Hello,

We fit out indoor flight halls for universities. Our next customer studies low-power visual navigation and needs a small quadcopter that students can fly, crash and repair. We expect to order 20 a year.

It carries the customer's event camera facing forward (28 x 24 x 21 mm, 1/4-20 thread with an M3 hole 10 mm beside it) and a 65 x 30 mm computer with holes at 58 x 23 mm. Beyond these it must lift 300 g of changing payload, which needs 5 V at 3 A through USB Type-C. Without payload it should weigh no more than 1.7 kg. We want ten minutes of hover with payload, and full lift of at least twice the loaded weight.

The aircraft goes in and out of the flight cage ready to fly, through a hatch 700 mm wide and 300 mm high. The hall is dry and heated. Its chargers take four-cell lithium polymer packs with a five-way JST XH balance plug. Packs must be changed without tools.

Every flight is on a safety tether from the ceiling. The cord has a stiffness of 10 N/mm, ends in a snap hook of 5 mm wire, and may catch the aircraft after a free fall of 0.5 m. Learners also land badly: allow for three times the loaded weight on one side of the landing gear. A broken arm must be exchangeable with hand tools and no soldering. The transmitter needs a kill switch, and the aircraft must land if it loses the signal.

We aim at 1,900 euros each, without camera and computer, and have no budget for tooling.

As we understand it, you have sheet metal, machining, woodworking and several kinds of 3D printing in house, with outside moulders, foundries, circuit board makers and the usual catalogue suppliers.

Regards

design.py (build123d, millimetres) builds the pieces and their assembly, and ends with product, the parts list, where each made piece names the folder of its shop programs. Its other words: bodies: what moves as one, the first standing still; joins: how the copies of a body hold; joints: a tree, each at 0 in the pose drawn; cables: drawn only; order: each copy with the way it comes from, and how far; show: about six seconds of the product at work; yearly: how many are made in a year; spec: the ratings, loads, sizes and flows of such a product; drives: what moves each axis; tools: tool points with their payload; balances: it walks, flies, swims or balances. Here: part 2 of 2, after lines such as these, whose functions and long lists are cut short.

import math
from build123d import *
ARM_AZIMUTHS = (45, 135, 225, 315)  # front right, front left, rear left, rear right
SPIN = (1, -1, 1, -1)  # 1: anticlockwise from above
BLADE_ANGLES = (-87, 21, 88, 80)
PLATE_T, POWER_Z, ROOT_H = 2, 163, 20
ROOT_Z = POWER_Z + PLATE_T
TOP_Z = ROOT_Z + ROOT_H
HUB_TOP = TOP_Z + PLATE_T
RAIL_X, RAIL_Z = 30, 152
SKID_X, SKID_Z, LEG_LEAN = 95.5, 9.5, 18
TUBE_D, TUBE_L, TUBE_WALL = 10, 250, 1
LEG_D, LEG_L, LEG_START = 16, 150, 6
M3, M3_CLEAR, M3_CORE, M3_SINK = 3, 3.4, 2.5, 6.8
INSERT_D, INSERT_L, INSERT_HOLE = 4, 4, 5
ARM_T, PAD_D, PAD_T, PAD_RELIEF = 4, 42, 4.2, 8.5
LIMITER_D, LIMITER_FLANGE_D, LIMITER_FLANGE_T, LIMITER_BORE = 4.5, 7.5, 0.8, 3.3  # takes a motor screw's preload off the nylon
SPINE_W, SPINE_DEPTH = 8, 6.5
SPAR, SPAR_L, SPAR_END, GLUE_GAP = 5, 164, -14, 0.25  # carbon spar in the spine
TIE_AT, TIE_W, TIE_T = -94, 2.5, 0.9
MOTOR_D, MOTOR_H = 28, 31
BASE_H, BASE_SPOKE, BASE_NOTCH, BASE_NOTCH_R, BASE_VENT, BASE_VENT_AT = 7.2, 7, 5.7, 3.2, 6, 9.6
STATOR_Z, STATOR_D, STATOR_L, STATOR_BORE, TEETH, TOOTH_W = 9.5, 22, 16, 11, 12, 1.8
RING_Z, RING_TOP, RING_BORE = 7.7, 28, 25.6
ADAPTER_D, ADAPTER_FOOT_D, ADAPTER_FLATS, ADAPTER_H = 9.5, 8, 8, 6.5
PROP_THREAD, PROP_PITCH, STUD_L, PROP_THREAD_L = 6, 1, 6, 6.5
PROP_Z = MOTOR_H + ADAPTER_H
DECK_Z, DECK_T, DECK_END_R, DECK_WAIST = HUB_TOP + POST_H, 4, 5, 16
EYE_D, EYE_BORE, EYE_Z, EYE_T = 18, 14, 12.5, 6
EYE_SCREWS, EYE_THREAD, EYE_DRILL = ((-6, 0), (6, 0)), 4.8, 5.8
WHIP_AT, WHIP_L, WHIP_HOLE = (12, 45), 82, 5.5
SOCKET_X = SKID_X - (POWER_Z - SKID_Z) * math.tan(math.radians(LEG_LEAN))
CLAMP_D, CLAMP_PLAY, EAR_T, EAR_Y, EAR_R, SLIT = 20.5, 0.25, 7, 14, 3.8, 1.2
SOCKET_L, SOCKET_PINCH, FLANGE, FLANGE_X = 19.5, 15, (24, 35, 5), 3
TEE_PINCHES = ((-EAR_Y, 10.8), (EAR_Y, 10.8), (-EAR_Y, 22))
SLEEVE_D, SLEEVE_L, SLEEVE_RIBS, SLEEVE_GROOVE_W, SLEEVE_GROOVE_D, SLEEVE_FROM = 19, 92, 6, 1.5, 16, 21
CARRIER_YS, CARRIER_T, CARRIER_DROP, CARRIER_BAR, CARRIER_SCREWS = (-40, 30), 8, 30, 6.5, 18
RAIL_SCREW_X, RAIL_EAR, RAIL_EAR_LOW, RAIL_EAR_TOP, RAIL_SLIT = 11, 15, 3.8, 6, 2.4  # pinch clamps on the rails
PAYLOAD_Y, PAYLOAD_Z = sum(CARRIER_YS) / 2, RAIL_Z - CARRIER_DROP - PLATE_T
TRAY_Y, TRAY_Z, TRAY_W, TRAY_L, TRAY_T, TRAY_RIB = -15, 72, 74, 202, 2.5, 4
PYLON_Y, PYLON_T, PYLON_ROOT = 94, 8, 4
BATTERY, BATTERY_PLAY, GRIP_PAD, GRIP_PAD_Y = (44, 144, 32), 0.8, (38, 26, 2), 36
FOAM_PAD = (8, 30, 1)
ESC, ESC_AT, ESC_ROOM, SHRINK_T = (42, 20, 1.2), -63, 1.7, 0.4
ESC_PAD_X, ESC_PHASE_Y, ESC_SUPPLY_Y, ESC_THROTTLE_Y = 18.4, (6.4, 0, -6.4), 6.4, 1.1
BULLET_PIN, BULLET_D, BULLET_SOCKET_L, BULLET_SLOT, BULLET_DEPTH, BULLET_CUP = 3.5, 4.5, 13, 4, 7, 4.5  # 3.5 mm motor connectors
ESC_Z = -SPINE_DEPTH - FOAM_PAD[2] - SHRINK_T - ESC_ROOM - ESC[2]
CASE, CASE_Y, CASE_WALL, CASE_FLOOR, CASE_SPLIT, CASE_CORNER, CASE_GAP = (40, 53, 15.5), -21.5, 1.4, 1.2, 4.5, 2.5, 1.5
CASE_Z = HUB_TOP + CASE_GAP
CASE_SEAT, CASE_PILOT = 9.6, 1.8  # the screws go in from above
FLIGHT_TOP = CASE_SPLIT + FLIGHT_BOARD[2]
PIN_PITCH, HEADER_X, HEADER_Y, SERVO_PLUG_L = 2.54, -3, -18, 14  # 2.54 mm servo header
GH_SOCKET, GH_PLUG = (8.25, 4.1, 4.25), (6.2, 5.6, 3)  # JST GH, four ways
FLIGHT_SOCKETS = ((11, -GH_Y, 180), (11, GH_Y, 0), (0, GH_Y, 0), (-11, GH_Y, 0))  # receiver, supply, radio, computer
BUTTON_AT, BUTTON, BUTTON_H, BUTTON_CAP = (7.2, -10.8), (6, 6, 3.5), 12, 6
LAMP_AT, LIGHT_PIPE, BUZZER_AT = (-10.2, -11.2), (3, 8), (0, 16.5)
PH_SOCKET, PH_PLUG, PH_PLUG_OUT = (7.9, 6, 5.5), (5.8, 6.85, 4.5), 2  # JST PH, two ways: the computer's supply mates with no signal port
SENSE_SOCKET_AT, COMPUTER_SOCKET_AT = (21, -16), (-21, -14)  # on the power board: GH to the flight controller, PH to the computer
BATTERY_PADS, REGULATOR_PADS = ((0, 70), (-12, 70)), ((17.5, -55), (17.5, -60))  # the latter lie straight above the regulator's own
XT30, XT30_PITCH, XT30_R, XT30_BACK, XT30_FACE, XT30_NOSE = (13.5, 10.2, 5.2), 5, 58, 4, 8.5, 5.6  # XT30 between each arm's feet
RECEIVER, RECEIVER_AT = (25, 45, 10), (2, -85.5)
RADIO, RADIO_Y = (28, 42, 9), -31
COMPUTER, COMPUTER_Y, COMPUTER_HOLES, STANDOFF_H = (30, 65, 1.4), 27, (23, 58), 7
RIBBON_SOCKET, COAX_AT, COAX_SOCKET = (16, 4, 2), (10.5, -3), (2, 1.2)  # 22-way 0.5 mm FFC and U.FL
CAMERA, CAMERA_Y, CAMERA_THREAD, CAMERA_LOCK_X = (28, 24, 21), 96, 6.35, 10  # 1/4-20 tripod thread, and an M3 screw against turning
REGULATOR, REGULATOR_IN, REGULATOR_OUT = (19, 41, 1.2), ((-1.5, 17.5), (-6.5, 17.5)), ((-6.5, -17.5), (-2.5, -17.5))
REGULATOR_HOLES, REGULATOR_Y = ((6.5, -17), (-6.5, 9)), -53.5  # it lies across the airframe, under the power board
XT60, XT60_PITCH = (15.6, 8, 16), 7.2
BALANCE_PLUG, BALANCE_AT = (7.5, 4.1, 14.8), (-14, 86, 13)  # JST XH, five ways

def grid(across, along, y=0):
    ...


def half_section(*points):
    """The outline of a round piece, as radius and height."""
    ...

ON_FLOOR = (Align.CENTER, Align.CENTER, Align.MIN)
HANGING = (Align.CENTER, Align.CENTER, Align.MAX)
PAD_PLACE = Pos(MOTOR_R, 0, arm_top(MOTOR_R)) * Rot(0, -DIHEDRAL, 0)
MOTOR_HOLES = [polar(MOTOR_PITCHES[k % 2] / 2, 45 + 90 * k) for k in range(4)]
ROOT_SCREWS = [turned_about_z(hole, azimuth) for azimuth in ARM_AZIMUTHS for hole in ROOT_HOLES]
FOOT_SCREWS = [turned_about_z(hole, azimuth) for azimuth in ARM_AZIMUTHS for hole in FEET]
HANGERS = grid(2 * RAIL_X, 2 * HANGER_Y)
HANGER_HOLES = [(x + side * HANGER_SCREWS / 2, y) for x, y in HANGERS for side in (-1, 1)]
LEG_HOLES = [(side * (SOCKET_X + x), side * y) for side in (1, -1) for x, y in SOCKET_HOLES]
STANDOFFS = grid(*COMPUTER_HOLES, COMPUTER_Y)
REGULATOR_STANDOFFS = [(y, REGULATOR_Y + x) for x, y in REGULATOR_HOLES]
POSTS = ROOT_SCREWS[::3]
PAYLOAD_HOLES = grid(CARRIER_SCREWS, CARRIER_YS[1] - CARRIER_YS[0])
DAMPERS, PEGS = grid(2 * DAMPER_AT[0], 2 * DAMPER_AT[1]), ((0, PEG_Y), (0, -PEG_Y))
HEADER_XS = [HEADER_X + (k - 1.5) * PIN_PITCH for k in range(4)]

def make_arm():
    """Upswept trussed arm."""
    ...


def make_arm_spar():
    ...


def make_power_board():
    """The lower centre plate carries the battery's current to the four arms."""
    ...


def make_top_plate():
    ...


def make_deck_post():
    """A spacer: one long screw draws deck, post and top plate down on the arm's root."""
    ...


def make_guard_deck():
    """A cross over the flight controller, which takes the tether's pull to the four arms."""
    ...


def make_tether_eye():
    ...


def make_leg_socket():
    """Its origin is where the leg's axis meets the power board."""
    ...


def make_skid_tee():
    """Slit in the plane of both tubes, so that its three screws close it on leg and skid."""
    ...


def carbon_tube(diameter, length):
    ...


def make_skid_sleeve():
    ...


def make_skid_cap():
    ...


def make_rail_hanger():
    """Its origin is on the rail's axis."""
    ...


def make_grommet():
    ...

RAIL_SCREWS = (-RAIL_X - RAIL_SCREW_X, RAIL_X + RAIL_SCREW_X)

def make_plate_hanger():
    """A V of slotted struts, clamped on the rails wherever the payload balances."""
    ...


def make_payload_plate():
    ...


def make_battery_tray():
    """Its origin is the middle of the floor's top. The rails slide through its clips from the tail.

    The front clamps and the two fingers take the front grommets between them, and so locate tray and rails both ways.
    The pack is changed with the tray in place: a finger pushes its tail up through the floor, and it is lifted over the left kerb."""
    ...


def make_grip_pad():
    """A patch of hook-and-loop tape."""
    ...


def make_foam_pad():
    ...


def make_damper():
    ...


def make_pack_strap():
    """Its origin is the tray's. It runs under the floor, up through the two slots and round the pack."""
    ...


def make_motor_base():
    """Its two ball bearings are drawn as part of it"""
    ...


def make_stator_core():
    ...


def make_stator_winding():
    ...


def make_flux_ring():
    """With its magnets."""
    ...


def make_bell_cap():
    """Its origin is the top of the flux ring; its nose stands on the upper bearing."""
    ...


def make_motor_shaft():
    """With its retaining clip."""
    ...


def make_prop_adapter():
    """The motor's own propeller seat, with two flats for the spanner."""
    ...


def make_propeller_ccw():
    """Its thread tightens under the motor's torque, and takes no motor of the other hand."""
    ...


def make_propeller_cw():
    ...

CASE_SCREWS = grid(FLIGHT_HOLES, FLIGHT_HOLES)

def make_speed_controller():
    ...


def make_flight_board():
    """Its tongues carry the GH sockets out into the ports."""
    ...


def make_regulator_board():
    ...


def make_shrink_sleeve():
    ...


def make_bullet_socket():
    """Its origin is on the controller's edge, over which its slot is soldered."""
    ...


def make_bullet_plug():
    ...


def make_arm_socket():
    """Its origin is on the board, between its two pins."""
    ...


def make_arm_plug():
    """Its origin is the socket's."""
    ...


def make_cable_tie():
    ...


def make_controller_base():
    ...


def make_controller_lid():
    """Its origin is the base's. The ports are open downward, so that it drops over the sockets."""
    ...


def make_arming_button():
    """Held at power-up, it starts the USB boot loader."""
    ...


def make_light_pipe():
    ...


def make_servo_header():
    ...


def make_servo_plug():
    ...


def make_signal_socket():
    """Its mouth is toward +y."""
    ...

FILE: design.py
def make_signal_plug():
    with BuildPart() as plug:
        with Locations((0, GH_PLUG[1] / 2 - 1, GH_SOCKET[2] / 2)):
            Box(GH_PLUG[0] + 0.04, *GH_PLUG[1:])
    return plug.part


PH_SEAT = (0, PH_SOCKET[1] / 2 + PH_PLUG_OUT - PH_PLUG[1] / 2, PH_SOCKET[2] / 2)


def make_computer_socket():
    """Its mouth is toward +y."""
    with BuildPart() as socket:
        Box(*PH_SOCKET, align=ON_FLOOR)
        with Locations(PH_SEAT):
            Box(*PH_PLUG, mode=Mode.SUBTRACT)
    return socket.part


def make_computer_plug():
    """Its origin is the socket's."""
    with BuildPart() as plug:
        with Locations(PH_SEAT):
            Box(PH_PLUG[0] + 0.04, *PH_PLUG[1:])
    return plug.part


def cased_unit(size, corner):
    with BuildPart() as unit:
        Box(*size, align=ON_FLOOR)
        fillet(unit.edges(), corner)
    return unit.part


def make_battery():
    """Four pouch cells, whose edges show through the wrap."""
    with BuildPart() as pack:
        Box(*BATTERY, align=ON_FLOOR)
        fillet(pack.edges(), 2)
        with Locations(*[(side * BATTERY[0] / 2, 0, k * BATTERY[2] / 4) for side in (-1, 1) for k in (1, 2, 3)]):
            Box(1.2, BATTERY[1] - 16, 1.2, rotation=(0, 45, 0), mode=Mode.SUBTRACT)
    return pack.part


def xt60_outline(grow):
    """Keyed by two chamfers on the minus side, which is -x."""
    with BuildSketch() as sketch:
        Rectangle(XT60[0] + 2 * grow, XT60[1] + 2 * grow)
        chamfer(sketch.vertices().group_by(Axis.X)[0], 2.6 + 0.6 * grow)
    return sketch.sketch


def make_battery_plug():
    with BuildPart() as plug:
        extrude(xt60_outline(0), amount=XT60[2] / 2)
        extrude(xt60_outline(-1), amount=XT60[2] - 0.5)
    return plug.part


def make_supply_plug():
    with BuildPart() as plug:
        extrude(xt60_outline(0), amount=XT60[2])
        extrude(xt60_outline(-1), amount=XT60[2] / 2, mode=Mode.SUBTRACT)
    return plug.part


def make_balance_plug():
    with BuildPart() as plug:
        Box(*BALANCE_PLUG, align=ON_FLOOR)
        with BuildSketch(Plane.YZ.offset(-BALANCE_PLUG[0] / 2)):
            with Locations((0, BALANCE_PLUG[2] / 2)):
                with GridLocations(0, 2.5, 1, 5):
                    Rectangle(1, 1)
        extrude(amount=5, mode=Mode.SUBTRACT)
    return plug.part


def make_usb_plug():
    with BuildPart() as plug:
        with BuildSketch(Plane.YZ):
            RectangleRounded(10, 6, 2)
        extrude(amount=18)
        with BuildSketch(Plane.YZ):
            SlotOverall(8.3, 2.5)  # USB Type-C shell
        extrude(amount=25)
        with Locations(Plane.YZ):
            Cone(1.8, 2.8, 9, align=HANGING)
    return plug.part


def make_sleeve_antenna():
    with BuildPart() as antenna:
        revolve(half_section((0, 0), (1.3, 0), (1.3, 6), (2.3, 7), (2.3, 34), (1.3, 36), (0, 36)), Axis.Z)
    return antenna.part


def make_whip_antenna():
    with BuildPart() as whip:
        revolve(half_section((0, -6), (2.5, -6), (2.5, 0), (4, 0), (4, 3), (2.5, 4), (2.5, 10), (1.5, 13), (1.4, WHIP_L), (0, WHIP_L)), Axis.Z)
    return whip.part


def make_computer():
    with BuildPart() as computer:
        with BuildSketch():
            RectangleRounded(COMPUTER[0], COMPUTER[1], 3)
            with Locations(*grid(*COMPUTER_HOLES)):
                Circle(1.4, mode=Mode.SUBTRACT)
        extrude(amount=COMPUTER[2])
        with Locations((0, -4, COMPUTER[2]), (0, 12, COMPUTER[2])):  # processor, radio can
            Box(14, 13, 1.5, align=ON_FLOOR)
        with Locations((-11, -16, COMPUTER[2]), (-11, 2, COMPUTER[2])):  # supply and serial sockets
            Box(7.5, 6, 3, align=ON_FLOOR)
        with Locations((0, (COMPUTER[1] - RIBBON_SOCKET[1]) / 2, COMPUTER[2])):
            Box(*RIBBON_SOCKET, align=ON_FLOOR)
        with Locations((*COAX_AT, COMPUTER[2])):
            Cylinder(COAX_SOCKET[0] / 2, COAX_SOCKET[1], align=ON_FLOOR)
    return computer.part


def make_coax_plug():
    with BuildPart() as plug:
        Cylinder(1.5, 2.4, align=ON_FLOOR)
        with Locations((0, 0, 1.6)):
            Box(4, 1.6, 1.4, align=(Align.MIN, Align.CENTER, Align.CENTER))
        Cylinder(COAX_SOCKET[0] / 2 - 0.02, COAX_SOCKET[1], align=ON_FLOOR, mode=Mode.SUBTRACT)
    return plug.part


def make_event_camera():
    with BuildPart() as camera:
        Box(*CAMERA, align=ON_FLOOR)
        fillet(camera.edges().filter_by(Axis.Y), 2)
        with Locations(Plane.ZX.offset(CAMERA[1] / 2) * Pos(CAMERA[2] / 2, 0)):
            Cylinder(7, 10, align=ON_FLOOR)  # M12 lens
            with Locations((0, 0, 10)):
                Cone(3, 6, 1.5, align=HANGING, mode=Mode.SUBTRACT)
        with Locations((0, -(CAMERA[1] + RIBBON_SOCKET[2]) / 2, 6)):  # the ribbon goes in from above
            Box(RIBBON_SOCKET[0], RIBBON_SOCKET[2], RIBBON_SOCKET[1], align=ON_FLOOR)
        for x, thread_d in ((0, CAMERA_THREAD), (CAMERA_LOCK_X, M3)):
            with Locations((x, 0)):
                Cylinder(thread_d / 2, 6, align=ON_FLOOR, mode=Mode.SUBTRACT)
    return camera.part


# ---------------------------------------------------------------- Standard parts

def screw(d, length, head, key, socket_depth):
    """head: its outline from the shank outward and up."""
    with BuildPart() as part:
        top = head[-1][1]
        revolve(half_section((0, -length), (0.38 * d, -length), (d / 2, 0.12 * d - length), *head, (0, top)), Axis.Z)
        with BuildSketch(Plane.XY.offset(top)):
            RegularPolygon(key / 2, 6, major_radius=False)
        extrude(amount=-socket_depth, mode=Mode.SUBTRACT)
    return part.part


def cap_screw(length):
    return screw(M3, length, ((1.5, 0), (2.75, 0), (2.75, 2.7), (2.5, 3)), 2.5, 1.6)


def button_screw(d, length):
    r, h = (2.85, 1.65) if d == M3 else (2.35, 1.4)
    return screw(d, length, ((d / 2, 0), (r, 0), (r, 0.15 * h), (0.9 * r, 0.4 * h), (0.7 * r, 0.75 * h), (0.45 * r, h)), d - 1, 1)


def hexagon(across, height, bore, collar=0):
    with BuildPart() as part:
        with BuildSketch():
            RegularPolygon(across / 2, 6, major_radius=False)
        extrude(amount=height)
        if collar:
            with Locations((0, 0, height)):
                Cone(across / 2 - 0.15, across / 2 - 0.55, collar, align=ON_FLOOR)
        Cylinder(bore / 2, height + collar, align=ON_FLOOR, mode=Mode.SUBTRACT)
    return part.part


def make_insert():
    with BuildPart() as insert:
        Cylinder(INSERT_D / 2, INSERT_L, align=HANGING)
        Cylinder(M3 / 2, INSERT_L, align=HANGING, mode=Mode.SUBTRACT)
    return insert.part


def make_limiter():
    """Its origin is the face of the flange that lies on the arm."""
    bore, r, flange = LIMITER_BORE / 2, LIMITER_D / 2, LIMITER_FLANGE_D / 2
    with BuildPart() as limiter:
        revolve(half_section((bore, -LIMITER_FLANGE_T), (flange, -LIMITER_FLANGE_T), (flange, 0), (r, 0), (r, ARM_T - 0.2), (r - 0.2, ARM_T), (bore, ARM_T)), Axis.Z)
    return limiter.part


# ---------------------------------------------------------------- Places

FLIP, ALONG_X, ALONG_Y = Rot(180, 0, 0), Rot(0, 90, 0), Rot(-90, 0, 0)
ARMS = [Rot(0, 0, azimuth) * Pos(0, 0, ROOT_Z) for azimuth in ARM_AZIMUTHS]
MOTORS = [arm * PAD_PLACE for arm in ARMS]
ROTORS = [motor * Rot(0, 0, angle) for motor, angle in zip(MOTORS, BLADE_ANGLES)]
ESCS = [motor * Pos(ESC_AT, 0, ESC_Z) for motor in MOTORS]
BULLETS = [esc * Pos(ESC[0] / 2, y, ESC[2] / 2) for esc in ESCS for y in ESC_PHASE_Y]
ARM_PORTS = [arm * Pos(XT30_R, 0, 0) for arm in ARMS]
SOCKETS = [Rot(0, 0, turn) * Pos(SOCKET_X, 0, POWER_Z) for turn in (0, 180)]
TEES = [Pos(side * SKID_X, 0, SKID_Z) * Rot(0, -side * LEG_LEAN, 0) for side in (1, -1)]
SKID_ENDS = [Pos(side * SKID_X, 0, SKID_Z) * Rot(0, 0, turn) * ALONG_Y for side in (1, -1) for turn in (0, 180)]
PINCHES = [*[socket * Rot(0, -LEG_LEAN, 0) * Pos(0, y, -SOCKET_PINCH) * ALONG_X for socket in SOCKETS for y in (-EAR_Y, EAR_Y)],
           *[tee * Pos(0, y, z) * Rot(0, side * 90, 0) for tee, side in zip(TEES, (1, -1)) for y, z in TEE_PINCHES]]
TRAY = Pos(0, TRAY_Y, TRAY_Z)
RAIL_CLAMPS = [Pos(x, y, RAIL_Z) for y in (*CARRIER_YS, TRAY_Y + PYLON_Y) for x in RAIL_SCREWS]
CONTROLLER = Pos(0, CASE_Y, CASE_Z)
SIGNAL_PORTS = [*[CONTROLLER * Pos(x, y, FLIGHT_TOP) * Rot(0, 0, turn) for x, y, turn in FLIGHT_SOCKETS], Pos(*SENSE_SOCKET_AT, ROOT_Z)]
COMPUTER_PORT = Pos(*COMPUTER_SOCKET_AT, ROOT_Z)
SERVO_PLUGS = [CONTROLLER * Pos(x, HEADER_Y, FLIGHT_TOP + 1.5 * PIN_PITCH) for x in HEADER_XS]
RADIO_Z = TOP_Z - FOAM_PAD[2] - RADIO[2]
COMPUTER_Z = ROOT_Z + STANDOFF_H
COAX_PLACE = Pos(COAX_AT[0], COMPUTER_Y + COAX_AT[1], COMPUTER_Z + COMPUTER[2])
XT60_PLACE = Plane((68, 80, 80), x_dir=(0.4, -0.15, 0.9), z_dir=(0, 6, 1)).location
REGULATOR_PLACE = Pos(0, REGULATOR_Y, POWER_Z - STANDOFF_H) * Rot(0, 0, 90) * FLIP
USB_PLACE = Pos(10, -78, 132)
SLEEVE_ANTENNAS = [Plane((-17, -122, 115), z_dir=(27, 0, -64)).location, Plane((-8, -128, 113), z_dir=(5, 0, -24)).location]

if __name__ == "__main__":
    arm, spar, insert, tie = make_arm(), make_arm_spar(), make_insert(), make_cable_tie()
    frame_screw, eye_screw, rail_screw, motor_screw, pinch_screw = button_screw(M3, 6), button_screw(M3, 8), button_screw(M3, 10), cap_screw(10), cap_screw(12)
    deck_screw, locknut, limiter = screw(M3, 35, ((1.5, -1.86), (3.36, 0)), 2, 1.1), hexagon(5.5, 2.4, M3, 1.6), make_limiter()
    case_screw = screw(2.2, 9.5, ((1.1, 0), (2.1, 0), (2.1, 1), (1.4, 1.8)), 1.5, 1)
    computer_screw, standoff = button_screw(2.5, 5), hexagon(4.5, STANDOFF_H, 2.5)
    base, core, winding, ring = make_motor_base(), make_stator_core(), make_stator_winding(), make_flux_ring()
    cap, shaft, adapter = make_bell_cap(), make_motor_shaft(), make_prop_adapter()
    ccw, cw = make_propeller_ccw(), make_propeller_cw()
    socket, tee, leg, tube = make_leg_socket(), make_skid_tee(), carbon_tube(LEG_D, LEG_L), carbon_tube(TUBE_D, TUBE_L)
    sleeve, skid_cap, post = make_skid_sleeve(), make_skid_cap(), make_deck_post()
    hanger, grommet, carrier = make_rail_hanger(), make_grommet(), make_plate_hanger()
    esc, shrink, foam_pad, damper = make_speed_controller(), make_shrink_sleeve(), make_foam_pad(), make_damper()
    servo_plug, gh_socket, gh_plug, dipole = make_servo_plug(), make_signal_socket(), make_signal_plug(), make_sleeve_antenna()
    bullet_socket, bullet_plug, arm_socket, arm_plug, grip_pad = make_bullet_socket(), make_bullet_plug(), make_arm_socket(), make_arm_plug(), make_grip_pad()
    assembly = Compound(children=[
        Pos(0, 0, POWER_Z) * make_power_board(),  # Power board-1
        Pos(0, 0, TOP_Z) * make_top_plate(),  # Top plate-1
        *[place * arm for place in ARMS],  # Arm
        *[motor * Pos(SPAR_END - SPAR_L / 2, 0, -SPINE_DEPTH) * spar for motor in MOTORS],  # Arm spar
        *[Pos(x, y, ROOT_Z) * FLIP * insert for x, y in FOOT_SCREWS],  # Insert
        *[Pos(x, y, TOP_Z) * insert for x, y in ROOT_SCREWS],  # Insert
        *[Pos(x, y, POWER_Z) * insert for x, y in LEG_HOLES + HANGER_HOLES],  # Insert
        *[Pos(x, PAYLOAD_Y + y, PAYLOAD_Z + PLATE_T) * FLIP * insert for x, y in PAYLOAD_HOLES],  # Insert
        *[place * Pos(0, 0, RAIL_EAR_TOP) * insert for place in RAIL_CLAMPS],  # Insert
        *[Pos(x, y, POWER_Z) * FLIP * frame_screw for x, y in FOOT_SCREWS],  # Frame screw, thread lock
        *[Pos(x, y, HUB_TOP) * frame_screw for x, y in ROOT_SCREWS if (x, y) not in POSTS],  # Frame screw, thread lock
        *[Pos(x, y, ROOT_Z) * frame_screw for x, y in LEG_HOLES + HANGER_HOLES],  # Frame screw, thread lock
        *[Pos(x, PAYLOAD_Y + y, PAYLOAD_Z) * FLIP * frame_screw for x, y in PAYLOAD_HOLES],  # Frame screw, thread lock
        Pos(CAMERA_LOCK_X, CAMERA_Y, POWER_Z) * FLIP * frame_screw,  # Frame screw, thread lock-37
        *[place * Pos(0, 0, -RAIL_EAR_LOW) * FLIP * rail_screw for place in RAIL_CLAMPS],  # Rail screw, thread lock
        *[motor * base for motor in MOTORS],  # Motor base
        *[motor * Pos(x, y, -ARM_T) * limiter for motor in MOTORS for x, y in MOTOR_HOLES],  # Compression limiter
        *[motor * Pos(x, y, -ARM_T - LIMITER_FLANGE_T) * FLIP * motor_screw for motor in MOTORS for x, y in MOTOR_HOLES],  # Motor screw, thread lock
        *[motor * Pos(0, 0, STATOR_Z) * core for motor in MOTORS],  # Stator core
        *[motor * Pos(0, 0, STATOR_Z) * winding for motor in MOTORS],  # Stator winding
        *[rotor * ring for rotor in ROTORS],  # Rotor flux ring
        *[rotor * Pos(0, 0, RING_TOP) * cap for rotor in ROTORS],  # Bell cap
        *[rotor * shaft for rotor in ROTORS],  # Motor shaft
        *[rotor * Pos(0, 0, MOTOR_H) * adapter for rotor in ROTORS[0::2]],  # Silver adapter
        *[rotor * Pos(0, 0, MOTOR_H) * adapter for rotor in ROTORS[1::2]],  # Black adapter
        *[rotor * Pos(0, 0, PROP_Z) * ccw for rotor in ROTORS[0::2]],  # Propeller CCW
        *[rotor * Pos(0, 0, PROP_Z) * cw for rotor in ROTORS[1::2]],  # Propeller CW
        *[Pos(x, y, DECK_Z + DECK_T) * deck_screw for x, y in POSTS],  # Countersunk screw, thread lock
        *[Pos(x, y, HUB_TOP) * post for x, y in POSTS],  # Deck post
        Pos(0, 0, DECK_Z) * make_guard_deck(),  # Guard deck-1
        Pos(0, 0, DECK_Z + DECK_T) * Rot(90, 0, 0) * make_tether_eye(),  # Tether eye-1
        *[Pos(x, y, DECK_Z) * FLIP * eye_screw for x, y in EYE_SCREWS],  # Eye screw, thread lock
        *[place * socket for place in SOCKETS],  # Leg socket
        *[place * Pos(0, 0, LEG_START) * leg for place in TEES],  # Leg tube
        *[place * tee for place in TEES],  # Skid tee
        *[place * Pos(0, 0, EAR_T / 2) * pinch_screw for place in PINCHES],  # Pinch screw
        *[place * Pos(0, 0, -EAR_T / 2) * FLIP * locknut for place in PINCHES],  # Locknut
        *[place * Pos(0, 0, -TUBE_L / 2) * tube for place in SKID_ENDS[::2]],  # Skid tube
        *[place * Pos(0, 0, SLEEVE_FROM) * sleeve for place in SKID_ENDS],  # Skid sleeve
        *[place * Pos(0, 0, TUBE_L / 2) * skid_cap for place in SKID_ENDS],  # Skid cap
        *[Pos(x, y, RAIL_Z) * hanger for x, y in HANGERS],  # Rail hanger
        *[Pos(x, y, RAIL_Z) * ALONG_Y * grommet for x, y in HANGERS],  # Grommet
        *[Pos(side * RAIL_X, -TUBE_L / 2, RAIL_Z) * ALONG_Y * tube for side in (-1, 1)],  # Payload rail
        *[Pos(0, y, RAIL_Z) * carrier for y in CARRIER_YS],  # Plate hanger
        Pos(0, PAYLOAD_Y, PAYLOAD_Z) * make_payload_plate(),  # Payload plate-1
        TRAY * make_battery_tray(),  # Battery tray-1
        *[TRAY * Pos(0, side * GRIP_PAD_Y) * grip_pad for side in (-1, 1)],  # Grip pad
        TRAY * Pos(0, 0, GRIP_PAD[2]) * make_battery(),  # Battery-1
        TRAY * make_pack_strap(),  # Pack strap-1
        TRAY * Pos(*BALANCE_AT) * make_balance_plug(),  # Balance plug-1
        XT60_PLACE * make_battery_plug(),  # Battery plug-1
        XT60_PLACE * Pos(0, 0, XT60[2] / 2) * make_supply_plug(),  # Supply plug-1
        *[place * esc for place in ESCS],  # Speed controller
        *[place * shrink for place in ESCS],  # Shrink sleeve
        *[place * bullet_socket for place in BULLETS],  # Bullet socket
        *[place * Pos(BULLET_SOCKET_L - BULLET_SLOT, 0, 0) * ALONG_X * bullet_plug for place in BULLETS],  # Bullet plug
        *[place * arm_socket for place in ARM_PORTS],  # Arm socket
        *[place * arm_plug for place in ARM_PORTS],  # Arm plug
        *[motor * Pos(ESC_AT, 0, -SPINE_DEPTH - FOAM_PAD[2]) * Rot(0, 0, 90) * foam_pad for motor in MOTORS],  # Foam pad
        *[Pos(RECEIVER_AT[0] + x, RECEIVER_AT[1], ROOT_Z) * foam_pad for x in (-6, 6)],  # Foam pad
        *[Pos(x, RADIO_Y, TOP_Z - FOAM_PAD[2]) * foam_pad for x in (-7, 7)],  # Foam pad
        *[motor * Pos(TIE_AT, 0, 0) * tie for motor in MOTORS],  # Cable tie
        *[CONTROLLER * Pos(x, y, -CASE_GAP) * damper for x, y in DAMPERS],  # Damper
        CONTROLLER * make_controller_base(),  # Controller base-1
        CONTROLLER * Pos(0, 0, CASE_SPLIT) * make_flight_board(),  # Flight board-1
        CONTROLLER * make_controller_lid(),  # Controller lid-1
        *[CONTROLLER * Pos(x, y, CASE_SEAT) * case_screw for x, y in CASE_SCREWS],  # Case screw
        CONTROLLER * Pos(*BUTTON_AT, FLIGHT_TOP) * make_arming_button(),  # Arming button-1
        CONTROLLER * Pos(*LAMP_AT, CASE[2]) * make_light_pipe(),  # Light pipe-1
        CONTROLLER * Pos(HEADER_X, HEADER_Y, FLIGHT_TOP) * make_servo_header(),  # Servo header-1
        *[place * servo_plug for place in SERVO_PLUGS],  # Servo plug
        *[place * gh_socket for place in SIGNAL_PORTS],  # Signal socket
        *[place * gh_plug for place in SIGNAL_PORTS],  # Signal plug
        COMPUTER_PORT * make_computer_socket(),  # Computer socket-1
        COMPUTER_PORT * make_computer_plug(),  # Computer plug-1
        Pos(*RECEIVER_AT, ROOT_Z + FOAM_PAD[2]) * cased_unit(RECEIVER, 1),  # Receiver-1
        *[place * dipole for place in SLEEVE_ANTENNAS],  # Sleeve antenna
        Pos(0, RADIO_Y, RADIO_Z) * cased_unit(RADIO, 1.5),  # Telemetry radio-1
        Pos(*WHIP_AT, HUB_TOP) * make_whip_antenna(),  # Whip antenna-1
        Pos(*WHIP_AT, TOP_Z) * FLIP * hexagon(8, 2.7, 5),  # Antenna nut, thread lock-1
        *[Pos(x, y, ROOT_Z) * standoff for x, y in STANDOFFS],  # Standoff
        *[Pos(x, y, POWER_Z) * FLIP * standoff for x, y in REGULATOR_STANDOFFS],  # Standoff
        *[Pos(x, y, POWER_Z) * FLIP * computer_screw for x, y in STANDOFFS],  # Computer screw, thread lock
        *[Pos(x, y, COMPUTER_Z + COMPUTER[2]) * computer_screw for x, y in STANDOFFS],  # Computer screw, thread lock
        *[Pos(x, y, ROOT_Z) * computer_screw for x, y in REGULATOR_STANDOFFS],  # Computer screw, thread lock
        *[Pos(x, y, POWER_Z - STANDOFF_H - REGULATOR[2]) * FLIP * computer_screw for x, y in REGULATOR_STANDOFFS],  # Computer screw, thread lock
        Pos(0, COMPUTER_Y, COMPUTER_Z) * make_computer(),  # Navigation computer-1
        COAX_PLACE * make_coax_plug(),  # Coax plug-1
        Pos(0, CAMERA_Y, ROOT_Z) * make_event_camera(),  # Event camera-1
        Pos(0, CAMERA_Y, POWER_Z) * FLIP * screw(CAMERA_THREAD, 7, ((CAMERA_THREAD / 2, 0), (5.5, 0), (5.5, 1.5), (4.5, 2.5)), 4, 2),  # Camera screw, thread lock-1
        REGULATOR_PLACE * make_regulator_board(),  # Regulator board-1
        USB_PLACE * make_usb_plug(),  # USB plug-1
    ])


# ---------------------------------------------------------------- Wiring

def lead(diameter, finish, points):
    """A cable on the airframe, along a smooth curve through the points."""
    spots = [Vector(p) for p in points]
    chords = [(b - a).normalized() for a, b in zip(spots, spots[1:])]
    ways = [(a + b).normalized() for a, b in zip([chords[0], *chords], [*chords, chords[-1]])]
    return {"d": diameter, "finish": finish, "through": [["frame", [round(v, 2) for v in p], [round(v, 3) for v in w]] for p, w in zip(spots, ways)]}


def twisted_pair(diameter, finishes, starts, points, ends, lay=20):
    """Each core runs from its own start to its own end; the pair takes the number of quarter turns that brings it there."""
    path = Edge.make_spline([(starts[0] + starts[1]) / 2, *points, (ends[0] + ends[1]) / 2])

    def twist(steps):
        rows, out = [], starts[0] - starts[1]
        for k in range(1, steps):
            out = path.tangent_at(k / steps).cross(out).normalized()
            rows.append((path.position_at(k / steps), out * diameter / 2))
        return rows

    fewest = round(4 * path.length / lay)
    rows = max(map(twist, range(fewest, fewest + 4)), key=lambda rows: rows[-1][1].dot(ends[0] - ends[1]))
    return [lead(diameter, finish, [start, *[spot + out * side for spot, out in rows], end]) for finish, side, start, end in zip(finishes, (1, -1), starts, ends)]


def on(place, *points):
    return [(place * Pos(*p)).position for p in points]


def across(points, side):
    return [(x, side * y, z) for x, y, z in points]


RED, BLACK, BLUE, YELLOW, ORANGE, WHITE = (f"{colour} plastic" for colour in ("#d8321e", "#151515", "#2a62b8", "#e6c619", "#e8701a", "#e8e8e8"))
HUB = Pos(0, 0, ROOT_Z)
ESC_FACE = ESC_Z + ESC[2] + 0.6
# For each arm: its throttle plug, the loop behind the flight controller, and the side on which the pair enters the root
THROTTLE_WAYS = ((3, ((0.5, -62, 25), (3, -60, 17), (12, -58, 14), (19, -50, 12), (19, -34, 9), (20, 0, 8), (21, 26, 7)), 1),
                 (2, ((-2, -66, 24), (-7, -68, 17), (-16, -65, 15), (-20, -55, 15), (-19, -36, 11), (-18, 0, 13), (-21, 26, 9)), -1),
                 (1, ((-4.5, -62, 25), (-7, -61, 17), (-15, -60, 13), (-23, -54, 10)), 1),
                 (0, ((-9, -63, 37), (-15, -65, 38.5), (-19, -67, 32), (-14, -69, 24), (-7, -66, 18), (4, -60, 13), (19, -57, 10)), -1))
PHASE_END, ARM_LEADS = ESC_AT + ESC[0] / 2 + BULLET_SOCKET_L - BULLET_SLOT + BULLET_CUP, XT30_R + XT30_FACE + XT30[0]
cables = []
for root, motor, (plug, loop, entry) in zip(ARMS, MOTORS, THROTTLE_WAYS):
    # Three phases, from the winding over the pad and down through the truss to their plugs
    for colour, start, slot, pad in zip((RED, BLACK, BLUE), (1.7, 0, -1.7), (8, 5.6, -6.9), ESC_PHASE_Y):
        cables.append(lead(1.5, colour, on(motor, (-9, start, 7.6), (-10.6, start, 4.2), (-15, 1.6 * start + 0.2 * slot, 3), (-20, 0.85 * slot, 2.4), (-23, slot, -1.5),
                                           (-23, slot, -6.5), (PHASE_END + 3, (slot + 3 * pad) / 4, ESC_Z + 0.9), (PHASE_END, pad, ESC_Z + ESC[2] / 2))))
    # Supply pair, from its plug between the feet and through the tie; the plug's plus is at -y and the controller's at +y, so red crosses over black
    for colour, side, sag, crossing in ((RED, 1, 6, 9.5), (BLACK, -1, 1, 6)):
        cables.append(lead(2.2, colour, on(root, *across([(ARM_LEADS, -XT30_PITCH / 2, XT30[2] / 2), (ARM_LEADS + 5, -3, XT30[2] / 2), (97, -4.5, sag), (110, 0, crossing), (124, 7, 11)], side))
                           + on(motor, *across([(TIE_AT - 9, 8.2, -7.2), (TIE_AT, 8.2, -5.5), (TIE_AT + 7, 7, -7.6), (ESC_AT - ESC[0] / 2 - 1, ESC_SUPPLY_Y, ESC_FACE + 0.5), (ESC_AT - ESC_PAD_X, ESC_SUPPLY_Y, ESC_FACE)], side))))
    # Throttle signal from the servo plug's top way, and its ground from the bottom one
    cables += twisted_pair(1.2, (YELLOW, BLACK), on(SERVO_PLUGS[plug], *[(0, -SERVO_PLUG_L, side * PIN_PITCH) for side in (1, -1)]),
                           on(SERVO_PLUGS[plug], (0, -SERVO_PLUG_L - 4, 0)) + on(HUB, *loop)
                           + on(root, (50, 9 * entry, 6.8), (60, 2 * entry, 7.3), (72, 0, 7.3), (82, 0, 7), (91, 0, 2), (102, 0, -1.5), (120, 0, 5))
                           + on(motor, (TIE_AT - 12, 0, -12), (TIE_AT, 0, -11.8), (TIE_AT + 7, 0, -9.5)),
                           on(motor, *[(ESC_AT - ESC_PAD_X, side * ESC_THROTTLE_Y, ESC_FACE) for side in (1, -1)]))
for colour, k in ((RED, 1), (BLACK, -1)):
    pin, (pad_x, pad_y) = k * XT60_PITCH / 2, BATTERY_PADS[k < 0]
    # Battery to its plug, and plug to the power board
    cables.append(lead(3.4, colour, on(TRAY, (12 + 2 * k, BATTERY[1] / 2, 16 + 4 * k), (19 + 2 * k, 81, 12 + 3 * k), (34, 83, 7 + 2 * k), (54, 80 - k, 3 + 2 * k))
                       + on(XT60_PLACE, (pin, 0, -7), (pin, 0, 0))))
    cables.append(lead(3.4, colour, on(XT60_PLACE, (pin, 0, 1.5 * XT60[2]), (pin, 0, 1.5 * XT60[2] + 5))
                       + on(HUB, (62 + k, 117 + k, -86 + 2 * k), (50, 120 + k, -93 + 2 * k), (30 + 2 * k, 114, -85 + k), (15 + 3 * k, 102, -46), (pad_x, 82, -22), (pad_x, pad_y, -10), (pad_x, pad_y, -PLATE_T))))
# The pack's balance lead, for its charger
BALANCE_X, BALANCE_Z = BALANCE_AT[0] + BALANCE_PLUG[0] / 2, BALANCE_AT[2] + BALANCE_PLUG[2] / 2
cables.append(lead(2.4, BLACK, on(TRAY, (6, BATTERY[1] / 2, BALANCE_Z + 3), (5, 78, BALANCE_Z + 2), (-2, BALANCE_AT[1] - 1, BALANCE_Z), (BALANCE_X, BALANCE_AT[1], BALANCE_Z))))
# The payload regulator's leads drop straight from the power board
for colour, size, pad in zip((RED, BLACK), (3.4, 3), REGULATOR_PADS):
    cables.append(lead(size, colour, on(HUB, (*pad, -PLATE_T), (*pad, -PLATE_T - STANDOFF_H))))
# The USB lead hangs by its two soldered cores, and is too short to reach a blade
USB_FORK = (-12, -12, 4)
for colour, (x, y) in zip((RED, BLACK), REGULATOR_OUT):
    cables.append(lead(1.2, colour, on(REGULATOR_PLACE, (x, y, REGULATOR[2]), (x - 2, y + 1.5, 3), USB_FORK)))
cables.append(lead(2.8, BLACK, on(REGULATOR_PLACE, USB_FORK) + [(-12, -74, 141)] + on(USB_PLACE, (-16, 0, 0), (-9, 0, 0))))
# Receiver: two antenna leads, and its lead to the flight controller
RECEIVER_TAIL = RECEIVER_AT[1] - RECEIVER[1] / 2
for antenna, way in zip(SLEEVE_ANTENNAS, (((-6, RECEIVER_TAIL, 7.5), (-6, -114, 5), (-9, -120, -5), (-16, -122, -18), (-18, -122, -36)),
                                          ((8, RECEIVER_TAIL, 7.5), (7, -115, 5), (1, -124, -3), (-6, -128, -16), (-8, -128, -35)))):
    cables.append(lead(1.6, WHITE, on(HUB, *way) + on(antenna, (0, 0, 0), (0, 0, 8))))
    cables.append(lead(2.6, BLACK, on(antenna, (0, 0, 30), (0, 0, 72))))
PORT = ((0, GH_PLUG[1] - 1, GH_SOCKET[2] / 2), (0, GH_PLUG[1] + 1, GH_SOCKET[2] / 2))
cables.append(lead(1.8, ORANGE, on(HUB, (RECEIVER_AT[0] + RECEIVER[0] / 2, -72, 8), (23, -73, 7), (32, -75, 4.5), (39, -75, 12), (35, -72, 23), (24, -66, 27), (14, -58, 30))
                   + on(SIGNAL_PORTS[0], *PORT[::-1])))
# From the nose of the flight controller down through the top plate: supply, radio, computer
COMPUTER_FACE = STANDOFF_H + COMPUTER[2]
cables.append(lead(2, RED, on(SIGNAL_PORTS[1], *PORT) + on(HUB, (11, 15, 27), (12, 16, 19), (17, 9, 14), (23, -1, 7)) + on(SIGNAL_PORTS[4], *PORT[::-1])))
cables.append(lead(2, BLACK, on(SIGNAL_PORTS[2], *PORT) + on(HUB, (0, 15, 27), (0, 15, 19), (0, 7, 15), (0, RADIO_Y + RADIO[1] / 2, 14.5))))
cables.append(lead(2, BLACK, on(SIGNAL_PORTS[3], *PORT) + on(HUB, (-11, 16, 29), (-11, 24, 22), (-11, COMPUTER_Y + 2, COMPUTER_FACE + 3))))
# Computer: supply, camera, antenna; and the radio's wire antenna
PH_BACK = PH_SOCKET[1] / 2 + PH_PLUG_OUT
cables.append(lead(2, RED, on(COMPUTER_PORT, (0, PH_BACK, PH_SEAT[2]), (0, PH_BACK + 2, PH_SEAT[2])) + on(HUB, (-23, 0, 4.5), (-22, 7, 8), (-14.8, COMPUTER_Y - 16, COMPUTER_FACE + 1.5))))
RIBBON_Y = CAMERA_Y - (CAMERA[1] + RIBBON_SOCKET[2]) / 2
cables.append(lead(0.3, WHITE, on(HUB, (0, COMPUTER_Y + COMPUTER[1] / 2, COMPUTER_FACE + 1), (0, 65, 10.5), (0, 71, 18), (0, 77, 22), (0, RIBBON_Y, 16), (0, RIBBON_Y, 6 + RIBBON_SOCKET[1]))))

# The whip's 90 mm pigtail lets the top plate lie aside; its plug lies under the plate's window
cables.append(lead(1.1, BLACK, on(HUB, (*WHIP_AT, ROOT_H + PLATE_T - 6), (11, 47, 12.5), (3, 53, 13), (-9, 52, 15), (-15, 43, 16), (-7, 35, 16), (4, 34, 15), (15, 35, 13), (20, 29, 11))
                   + on(COAX_PLACE, (7.5, 0.5, 1.6), (4, 0, 1.6))))
cables.append(lead(3, BLACK, on(HUB, (RADIO[0] / 2, -16, 13), (27, -13, 12), (38, -8, 18), (37, -5, 28), (25, -5, 47), (19, -5, 62), (18, -5, 83))))


# ---------------------------------------------------------------- Product

def copies(name, first, count=1):
    return [f"{name}-{k}" for k in range(first, first + count)]


def share(name, number, count):
    """The copies that belong to one arm, leg or hanger."""
    return copies(name, (number - 1) * count + 1, count)


def put(names, way=None, travel=20):
    return {"put": names, "from": [round(v, 5) for v in way], "travel": travel} if way else {"put": names}


def towards(place, *way):
    return tuple((place * Pos(*way)).position - place.position)


def made(folder, material, finish):
    return {"folder": folder, "material": material, "finish": finish}


def bought(name, finish, material, grams, **more):
    return {"bought": name, "finish": finish, "material": material, "grams": grams, **more}


def thread(male, d, pitch, start, end):
    return {"male": male, "d": d, "pitch": pitch, "from": list(start), "to": list(end)}


UP, DOWN = (0, 0, 1), (0, 0, -1)
ROTOR_NAMES = ("front right rotor", "front left rotor", "rear left rotor", "rear right rotor")
NYLON, LAMINATE, ALLOY, ANODISED = "#2b2a28 plastic", "#1e1e1e plastic", "aluminium 6061-T6", "#141414 anodised"
bodies, joins, order, arm_plugs, last_steps = {"frame": []}, [], [], [], []
for n, (motor, root) in enumerate(zip(MOTORS, ARMS), 1):
    one = lambda name: f"{name}-{n}"
    hub, blades = (f"{name}-{(n + 1) // 2}" for name in (("Silver adapter", "Propeller CCW") if n % 2 else ("Black adapter", "Propeller CW")))
    stator, bell = [*map(one, ("Motor base", "Stator core", "Stator winding"))], [*map(one, ("Rotor flux ring", "Bell cap", "Motor shaft")), hub]
    feet, heads, limiters = share("Insert", n, 2), copies("Insert", 6 + 3 * n, 3), share("Compression limiter", n, 4)
    sockets, plugs = share("Bullet socket", n, 3), share("Bullet plug", n, 3)
    up, down, out = towards(motor, *UP), towards(motor, *DOWN), towards(motor, 1, 0, 0)
    bodies[ROTOR_NAMES[n - 1]] = [*bell, blades]
    # Foam pads and dampers are self-adhesive, and the shrink sleeve is lined with adhesive
    joins += [*[[c, one("Arm"), "press"] for c in feet + heads + limiters], *[[c, one("Speed controller"), "solder"] for c in sockets], *[[*pair, "press"] for pair in zip(plugs, sockets)],
              *[[one(a), one(b), how] for a, b, how in (("Arm spar", "Arm", "glue"), ("Foam pad", "Arm spar", "glue"), ("Foam pad", "Shrink sleeve", "glue"),
                                                        ("Shrink sleeve", "Speed controller", "glue"), ("Cable tie", "Arm", "tie"), ("Arm plug", "Arm socket", "press"))],
              [one("Arm socket"), "Power board-1", "solder"]]
    # A speed controller gets its sockets, its supply pair and its throttle pair on the bench, and then its sleeve; on the airframe it is only plugged in
    order += [{"group": f"controller {n}", "steps": [put([one("Speed controller")]), put(sockets, out, 10), put([one("Shrink sleeve")], out, 60), put([one("Foam pad")], up, 5)]},
              {"group": f"arm {n}", "steps": [put([one("Arm")]), put(feet, DOWN, 10), put(heads, UP, 10), put(limiters, down, 10), put([one("Arm spar")], down, 20), put(stator + bell, up, 15),
                                              put(share("Motor screw, thread lock", n, 4), down, 15), put([f"@controller {n}"], down, 15), put(plugs, out, 8),
                                              {"put": [one("Cable tie")], "in_place": "tied"}]}]
    arm_plugs += [put([one("Arm plug")], towards(root, 1, 0, 0), 10)]
    last_steps += [put([blades], up, 15)]
for n, tee in enumerate(TEES, 1):
    one = lambda name: f"{name}-{n}"
    sleeves, caps, inserts = share("Skid sleeve", n, 2), share("Skid cap", n, 2), copies("Insert", 17 + 4 * n, 4)
    outward = towards(tee, 3 - 2 * n, 0, 0)
    joins += [[one("Skid tee"), one("Leg tube"), "clamp"], [one("Skid tee"), one("Skid tube"), "clamp"], [one("Leg socket"), one("Leg tube"), "clamp"],
              *[[c, one("Skid tube"), "press"] for c in sleeves + caps], *[[c, one("Leg socket"), "press"] for c in inserts]]
    order += [{"group": f"socket {n}", "steps": [put([one("Leg socket")]), put(inserts, UP, 10)]},
              {"group": f"leg {n}", "steps": [put([one("Skid tee")]), put([one("Skid tube")], (0, 1, 0), 150), put([one("Leg tube")], towards(tee, *UP), 30),
                                              put(copies("Pinch screw", 2 + 3 * n, 3), outward), put(copies("Locknut", 2 + 3 * n, 3), [-v for v in outward]),
                                              *[put([c], (0, way, 0), 110) for pair in (sleeves, caps) for c, way in zip(pair, (1, -1))]]}]
    last_steps[:0] = [put([f"@leg {n}"], towards(tee, *DOWN), 30), put(share("Pinch screw", n, 2), outward), put(share("Locknut", n, 2), [-v for v in outward], 6)]
for n in range(1, 5):
    inserts = copies("Insert", 27 + 2 * n, 2)
    joins += [*[[c, f"Rail hanger-{n}", "press"] for c in inserts], [f"Grommet-{n}", f"Rail hanger-{n}", "snap"], [f"Grommet-{n}", f"Payload rail-{(n + 1) // 2}", "press"],
              [f"Insert-{36 + n}", f"Plate hanger-{2 - n % 2}", "press"], [f"Damper-{n}", "Top plate-1", "glue"], [f"Damper-{n}", "Controller base-1", "glue"],
              [f"Servo plug-{n}", "Servo header-1", "press"]]
    order += [{"group": f"hanger {n}", "steps": [put([f"Rail hanger-{n}"]), put(inserts, UP, 10), put([f"Grommet-{n}"], (0, 1, 0), 15)]}]
for n, holder in enumerate(("Plate hanger-1", "Plate hanger-2", "Battery tray-1")):
    joins += [*[[holder, rail, "clamp"] for rail in copies("Payload rail", 1, 2)], *[[c, holder, "press"] for c in copies("Insert", 41 + 2 * n, 2)]]
joins += [*[["Battery tray-1", rail, "press"] for rail in copies("Payload rail", 1, 2)],
          *[[pad, other, "glue"] for pad in copies("Grip pad", 1, 2) for other in ("Battery tray-1", "Battery-1")], ["Supply plug-1", "Battery plug-1", "press"],
          *[["Pack strap-1", other, "tie"] for other in ("Battery tray-1", "Battery-1")],
          ["Servo header-1", "Flight board-1", "solder"], ["Arming button-1", "Flight board-1", "solder"], ["Light pipe-1", "Controller lid-1", "glue"], ["Coax plug-1", "Navigation computer-1", "press"],
          *[[f"Signal socket-{n}", "Flight board-1" if n < 5 else "Power board-1", "solder"] for n in range(1, 6)],
          *[[f"Signal plug-{n}", f"Signal socket-{n}", "press"] for n in range(1, 6)],
          ["Computer socket-1", "Power board-1", "solder"], ["Computer plug-1", "Computer socket-1", "press"],
          *[[pad, other, "glue"] for first, pair in ((5, ("Power board-1", "Receiver-1")), (7, ("Top plate-1", "Telemetry radio-1"))) for pad in copies("Foam pad", first, 2) for other in pair]]
# The battery's and the regulator's leads are soldered to the power board on the bench
# Pack plugs, sleeve antennas and USB plug hang on their leads; each is put as a step of its own
# The pack goes in and out to the left with the tray in place; put from above before the tray is hung
# Carrier and tray lie on the upturned airframe while the rails go through their open clamps
order += [
    *[{"group": f"plate hanger {n}", "steps": [put([f"Plate hanger-{n}"]), put([f"Insert-{36 + n}", f"Insert-{38 + n}"], DOWN, 10), put(copies("Insert", 39 + 2 * n, 2), UP, 10)]} for n in (1, 2)],
    {"group": "payload carrier", "steps": [put(["Payload plate-1"]), put(["@plate hanger 1"], UP), put(["@plate hanger 2"], UP), put(copies("Frame screw, thread lock", 33, 4), DOWN)]},
    {"group": "tray", "steps": [put(["Battery tray-1"]), put(copies("Insert", 45, 2), UP, 10), put(copies("Grip pad", 1, 2), UP, 95), put(["Battery-1"], UP, 95),
                               {"put": ["Pack strap-1"], "in_place": "tied"}]},
    {"group": "flight board", "steps": [put(["Flight board-1"]), put(["Servo header-1", "Arming button-1", *copies("Signal socket", 1, 4)], UP)]},
    {"group": "flight controller", "steps": [put(["Controller base-1"]), put(["@flight board"], UP), put(["Controller lid-1"], UP), put(["Light pipe-1"], UP),
                                             put(copies("Case screw", 1, 4), UP), put(copies("Damper", 1, 4), DOWN)]},
    {"group": "top", "steps": [put(["Top plate-1"]), put(copies("Foam pad", 7, 2), DOWN), put(["Telemetry radio-1"], DOWN), put(["Whip antenna-1"], UP), put(["Antenna nut, thread lock-1"], DOWN)]},
    {"group": "deck", "steps": [put(["Guard deck-1"]), put(["Tether eye-1"], UP), put(copies("Eye screw, thread lock", 1, 2), DOWN)]},
    put(["Power board-1"]), put(["Signal socket-5", "Computer socket-1", *copies("Arm socket", 1, 4)], UP), put(["Signal plug-5", "Computer plug-1"], (0, 1, 0), 8),
    *[put([f"@socket {n}"], DOWN) for n in (1, 2)], *[put([f"@hanger {n}"], DOWN) for n in range(1, 5)], put(copies("Frame screw, thread lock", 17, 16), UP),
    put(copies("Standoff", 1, 4), UP), put(copies("Computer screw, thread lock", 1, 4), DOWN), put(["Navigation computer-1"], UP), put(copies("Computer screw, thread lock", 5, 4), UP),
    put(copies("Standoff", 5, 2), DOWN), put(copies("Computer screw, thread lock", 9, 2), UP), put(["Regulator board-1"], DOWN), put(copies("Computer screw, thread lock", 11, 2), DOWN),
    put(["Event camera-1"], UP), put(["Camera screw, thread lock-1", "Frame screw, thread lock-37"], DOWN), put(copies("Foam pad", 5, 2), UP), put(["Receiver-1"], UP),
    *[put([f"@arm {n}"], UP, 30) for n in range(1, 5)], put(copies("Frame screw, thread lock", 1, 8), DOWN), *arm_plugs, put(["Coax plug-1"], UP),
    put(["@top"], UP, 30), put(copies("Frame screw, thread lock", 9, 8), UP), put(["@flight controller"], UP),
    *[put([plug], (0, -1, 0)) for plug in copies("Servo plug", 1, 4)], put(["Signal plug-1"], (0, -1, 0), 8), put(copies("Signal plug", 2, 3), (0, 1, 0), 8),
    put(copies("Deck post", 1, 4), UP), put(["@deck"], UP), put(copies("Countersunk screw, thread lock", 1, 4), UP, 40), *last_steps[:6],
    put(["@payload carrier"], DOWN, 40), put(["@tray"], DOWN, 60), put(copies("Payload rail", 1, 2), (0, -1, 0), TUBE_L), put(copies("Rail screw, thread lock", 1, 6), DOWN),
    put(["Balance plug-1"], (-1, 0, 0)), put(["Battery plug-1"], (1, 0, 0)), put(["Supply plug-1"], towards(XT60_PLACE, *UP)), put(copies("Sleeve antenna", 1, 2), (0, -1, 0)),
    put(["USB plug-1"], (1, 0, 0)), *last_steps[6:]]
MOTOR = "brushless motor 2216, 920 rpm/V, 17 A, sensorless, balanced, with M6 propeller stud (sold in pairs, right-hand and left-hand)"
PROPELLER = "propeller 260 mm, 4.5 inch pitch, moulded in glass-filled nylon and balanced, self-tightening"
STUD, HUB_THREAD = thread(True, PROP_THREAD, PROP_PITCH, (0, 0, ADAPTER_H), (0, 0, ADAPTER_H + STUD_L)), thread(False, PROP_THREAD, PROP_PITCH, (0, 0, 0), (0, 0, PROP_THREAD_L))
spin_all = lambda *turns: {name: hand * 360 * count for name, hand, count in zip(ROTOR_NAMES, SPIN, turns)}

product = {
    "name": "AI research quadcopter drone",
    "yearly": 20,
    "pieces": {
        "Arm": made("arm", "PA12", NYLON),
        "Power board": made("power_board", "FR4", LAMINATE),
        "Top plate": made("top_plate", "FR4", LAMINATE),
        "Guard deck": made("guard_deck", ALLOY, ANODISED),
        "Payload plate": made("payload_plate", "FR4", LAMINATE),
        "Deck post": made("deck_post", ALLOY, ANODISED),
        "Tether eye": made("tether_eye", ALLOY, ANODISED),
        "Leg socket": made("leg_socket", "PA12", NYLON),
        "Skid tee": made("skid_tee", "PA12", NYLON),
        "Skid sleeve": made("skid_sleeve", "foam", "#38383a rubber"),
        "Rail hanger": made("rail_hanger", "PA12", NYLON),
        "Plate hanger": made("plate_hanger", "PA12", NYLON),
        "Battery tray": made("battery_tray", "PA12", "#3a3833 plastic"),
        "Grip pad": made("grip_pad", "fabric", "black fabric"),
        "Foam pad": made("foam_pad", "foam", "black rubber"),
        "Damper": made("damper", "foam", "black rubber"),
        "Speed controller": made("speed_controller", "FR4", "#1d5a3a plastic"),
        "Flight board": made("flight_board", "FR4", "#1d5a3a plastic"),
        "Regulator board": made("regulator_board", "FR4", "#2f7d5b plastic"),
        "Controller base": made("controller_base", "PA12", NYLON),
        "Controller lid": made("controller_lid", "PA12", NYLON),
        "Arm spar": bought("pultruded carbon fibre bar 5 x 5 x 164", LAMINATE, "carbon fibre", 6.3),
        "Leg tube": bought("carbon fibre tube 16 x 14 x 150", "#2e2e2e plastic", "carbon fibre", 11),
        "Skid tube": bought("carbon fibre tube 10 x 8 x 250", "#2e2e2e plastic", "carbon fibre", 11),
        "Payload rail": bought("carbon fibre tube 10 x 8 x 250", "#2e2e2e plastic", "carbon fibre", 11),
        "Skid cap": bought("rubber end cap for 10 mm tube", "black rubber", "rubber", 0.6),
        "Grommet": bought("rubber grommet 10 x 14 x 8", "black rubber", "rubber", 1.1),
        "Motor base": bought(MOTOR, ANODISED, ALLOY, 10, threads=[thread(False, M3, 0.5, (x, y, 0), (x, y, BASE_H)) for x, y in MOTOR_HOLES]),
        "Stator core": bought(MOTOR, "#3f6b4f paint", "electrical steel", 19),
        "Stator winding": bought(MOTOR, "copper", "copper", 12),
        "Rotor flux ring": bought(MOTOR, "#141414 paint", "mild steel S235", 27),
        "Bell cap": bought(MOTOR, ANODISED, ALLOY, 3),
        "Motor shaft": bought(MOTOR, "stainless steel", "stainless steel 420", 4),
        "Silver adapter": bought(MOTOR, "aluminium", ALLOY, 2, threads=[STUD]),
        "Black adapter": bought(MOTOR, ANODISED, ALLOY, 2, threads=[{**STUD, "left": True}]),
        "Propeller CCW": bought(f"{PROPELLER}, anticlockwise, thread M6 right-hand", "#55575c plastic", "PA6-GF30", 12.5, threads=[HUB_THREAD]),
        "Propeller CW": bought(f"{PROPELLER}, clockwise, thread M6 left-hand", "#55575c plastic", "PA6-GF30", 12.5, threads=[{**HUB_THREAD, "left": True}]),
        "Compression limiter": bought("headed compression limiter for M3, 4.5 x 4, knurled", "aluminium", ALLOY, 0.16),
        "Insert": {"bought": "INSERT M3x4"},
        "Frame screw, thread lock": {"bought": "ISO7380 M3x6"},
        "Eye screw, thread lock": {"bought": "ISO7380 M3x8"},
        "Rail screw, thread lock": {"bought": "ISO7380 M3x10"},
        "Motor screw, thread lock": {"bought": "ISO4762 M3x10"},
        "Pinch screw": {"bought": "ISO4762 M3x12"},
        "Locknut": {"bought": "ISO10511 M3"},
        "Countersunk screw, thread lock": {"bought": "ISO10642 M3x35", "finish": "blackened steel"},
        "Case screw": {"bought": "TAPPING 2.2x9.5"},
        "Computer screw, thread lock": {"bought": "ISO7380 M2.5x5"},
        "Antenna nut, thread lock": {"bought": "ISO4035 M5"},
        "Standoff": bought("hexagon standoff M2.5 x 7, female", "brass", "brass C360", 0.7, threads=[thread(False, 2.5, 0.45, (0, 0, 0), (0, 0, STANDOFF_H))]),
        "Camera screw, thread lock": bought("camera screw 1/4-20 x 7", "stainless steel", "stainless steel 304", 3, threads=[thread(True, CAMERA_THREAD, 1.27, (0, 0, 0), (0, 0, -7))]),
        # A flight pack has no cut-out, which would stop the rotors in the air: its charger and the flight controller guard it
        "Battery": bought("lithium polymer flight battery 4S 14.8 V 4.5 Ah 30C", "#b9bcc4 plastic", "lithium polymer", 440),
        "Pack strap": bought("hook-and-loop strap 20 x 250", "black fabric", "fabric", 5, flexible=True),
        "Balance plug": bought("JST XH plug XHP-5", WHITE, "PA6", 0.5),
        "Battery plug": bought("XT60 plug, female, 60 A", "#e8b04a plastic", "PA6", 3.5),
        "Supply plug": bought("XT60 plug, male, 60 A", "#e8b04a plastic", "PA6", 3.5),
        "Shrink sleeve": bought("adhesive-lined heat-shrink sleeve 19 mm", BLACK, "PVC", 1),
        "Arm socket": bought("XT30PW socket, female, right-angle, 30 A peak", BLACK, "PA6", 1.3),
        "Arm plug": bought("XT30U plug, male, 30 A peak", BLACK, "PA6", 0.9),
        "Bullet socket": bought("3.5 mm bullet socket for a board's edge, 40 A, in its insulating sleeve", BLACK, "brass C360", 0.7),
        "Bullet plug": bought("3.5 mm bullet plug, 40 A, in its insulating sleeve", BLACK, "brass C360", 0.6),
        "Coax plug": bought("U.FL plug", "gold", "phosphor bronze", 0.05),
        "Arming button": bought("tactile switch 6 x 6 x 12 with round cap, 50 mA", BLACK, "PA6", 0.5),
        "Light pipe": bought("flanged light pipe 3 x 8", "clear", "PC", 0.07),
        "Cable tie": bought("cable tie 2.5 x 100", BLACK, "PA6", 0.2, flexible=True),
        "Servo header": bought("right-angle pin header 3 x 4, 2.54 mm", BLACK, "PA6", 1),
        "Servo plug": bought("servo plug, 3 ways, 2.54 mm", BLACK, "PA6", 0.4),
        "Signal socket": bought("JST GH socket SM04B-GHS-TB", "#e6dfcc plastic", "PA6", 0.2),
        "Signal plug": bought("JST GH plug GHR-04V-S", "#e6dfcc plastic", "PA6", 0.1),
        "Computer socket": bought("JST PH socket S2B-PH-SM4-TB, 2 A", "#e6dfcc plastic", "PA6", 0.3),
        "Computer plug": bought("JST PH plug PHR-2, 2 A", "#e6dfcc plastic", "PA6", 0.1),
        "Receiver": bought("2.4 GHz radio control receiver, S.Bus, 5 V 0.5 W", BLACK, "ABS", 11),
        "Sleeve antenna": bought("2.4 GHz sleeve dipole antenna", BLACK, "PVC", 1.5),
        "Telemetry radio": bought("915 MHz telemetry radio, 5 V 0.5 W", "#77777a plastic", "ABS", 15),
        "Whip antenna": bought("Wi-Fi whip antenna, panel mount M5", BLACK, "TPE", 3, threads=[thread(True, 5, 0.8, (0, 0, 0), (0, 0, -6))]),
        "Navigation computer": bought("single-board computer 65 x 30, 5 V 3 W", "#1d5a3a plastic", "FR4", 12),
        "Event camera": bought("event camera 640 x 480 with M12 lens, MIPI CSI-2 ribbon, 3.3 V 0.7 W", ANODISED, ALLOY, 22,
                               threads=[thread(False, d, pitch, (x, 0, 0), (x, 0, 6)) for x, d, pitch in ((0, CAMERA_THREAD, 1.27), (CAMERA_LOCK_X, M3, 0.5))]),
        "USB plug": bought("USB Type-C power plug, 5 V 3 A, with its 10k pull-up", "#2a2a2c plastic", "PVC", 3),
    },
    "bodies": bodies,
    "joins": joins,
    "joints": [{"name": name, "type": "hinge", "on": "frame", "moves": name, "at": list(motor.position), "axis": towards(motor, *UP)} for name, motor in zip(ROTOR_NAMES, MOTORS)],
    # 920 rpm/V is 0.0104 N m/A: 12 A lasting, 17 A at the peak, where a propeller turns 9,000 rpm and lifts 12 N
    "drives": [{"joint": name, "by": [f"Stator core-{n}", f"Rotor flux ring-{n}"], "rated": 0.12, "peak": 0.17, "speed": 54000} for n, name in enumerate(ROTOR_NAMES, 1)],
    "tools": [{"on": "Payload plate-1", "at": [0, PAYLOAD_Y, PAYLOAD_Z], "payload_kg": 0.3}],
    "balances": True,
    # Supply rails:
    #   14.8 V, 19 A in hover and 60 A at most: battery (135 A), XT60 (the isolator), 12 AWG pair, four shunts, power board.
    #     The flight controller reads volts and amps. It holds each motor to 12 V (9,000 rpm and 17 A; all four then draw 57 A at 14.3 V), ramps
    #     the throttle, and takes it back at 60 A. At 3.5 V a cell, or with 80% of the charge counted out, it sounds its buzzer and lands.
    #   14.8 V, 17 A each in a burst: power board, XT30, 18 AWG pair, speed controller (20 A), bullet plugs, winding. The rotor's angle is read from the idle phase.
    #   5 V, 2 A: 2 A fuse and converter on the power board, GH lead to the flight board, PH lead to the navigation computer (0.75 A); the computer feeds the event camera by its ribbon,
    #     and the flight board feeds receiver and telemetry radio. 3.3 V, 0.2 A: regulator on the flight board, for its processor, sensors and log memory.
    #   5 V, 3 A: 3 A fuse on the power board, 14 AWG leads, regulator board, USB plug, for a payload computer.
    # Throttle: flight board, servo plug, yellow pair, speed controller; no pulse leaves before the arming button is pressed, which the lamp shows.
    # Stop: the transmitter's kill switch ends all four throttle pulses; on the loss of its signal the aircraft lands.
    "cables": cables,
    "order": order,
    "show": [{"move": spin_all(1, 1, 1, 1), "seconds": 1.2}, {"move": spin_all(5, 5, 5, 5), "seconds": 1.4, "steady": True},
             {"move": spin_all(10, 8, 10, 8), "seconds": 1.2, "steady": True}, {"move": spin_all(13, 13, 13, 13), "seconds": 1.2, "steady": True},
             {"move": spin_all(16, 17, 17, 16), "seconds": 1, "steady": True}],
    "spec": {"grams": 1570, "volts": 14.8, "watts": 287, "run_hours": 0.17, "rpm": 5600,
             # Full thrust on each arm, and a fall of 0.5 m into a tether of 10 N/mm
             "loads": [*[{"on": f"Motor base-{n}", "newtons": 12, "way": towards(motor, *UP), "at": list(motor.position)} for n, motor in enumerate(MOTORS, 1)],
                       {"on": "Tether eye-1", "newtons": 450, "way": UP, "at": [0, 0, DECK_Z + DECK_T + EYE_Z + EYE_BORE / 2]}]},
}
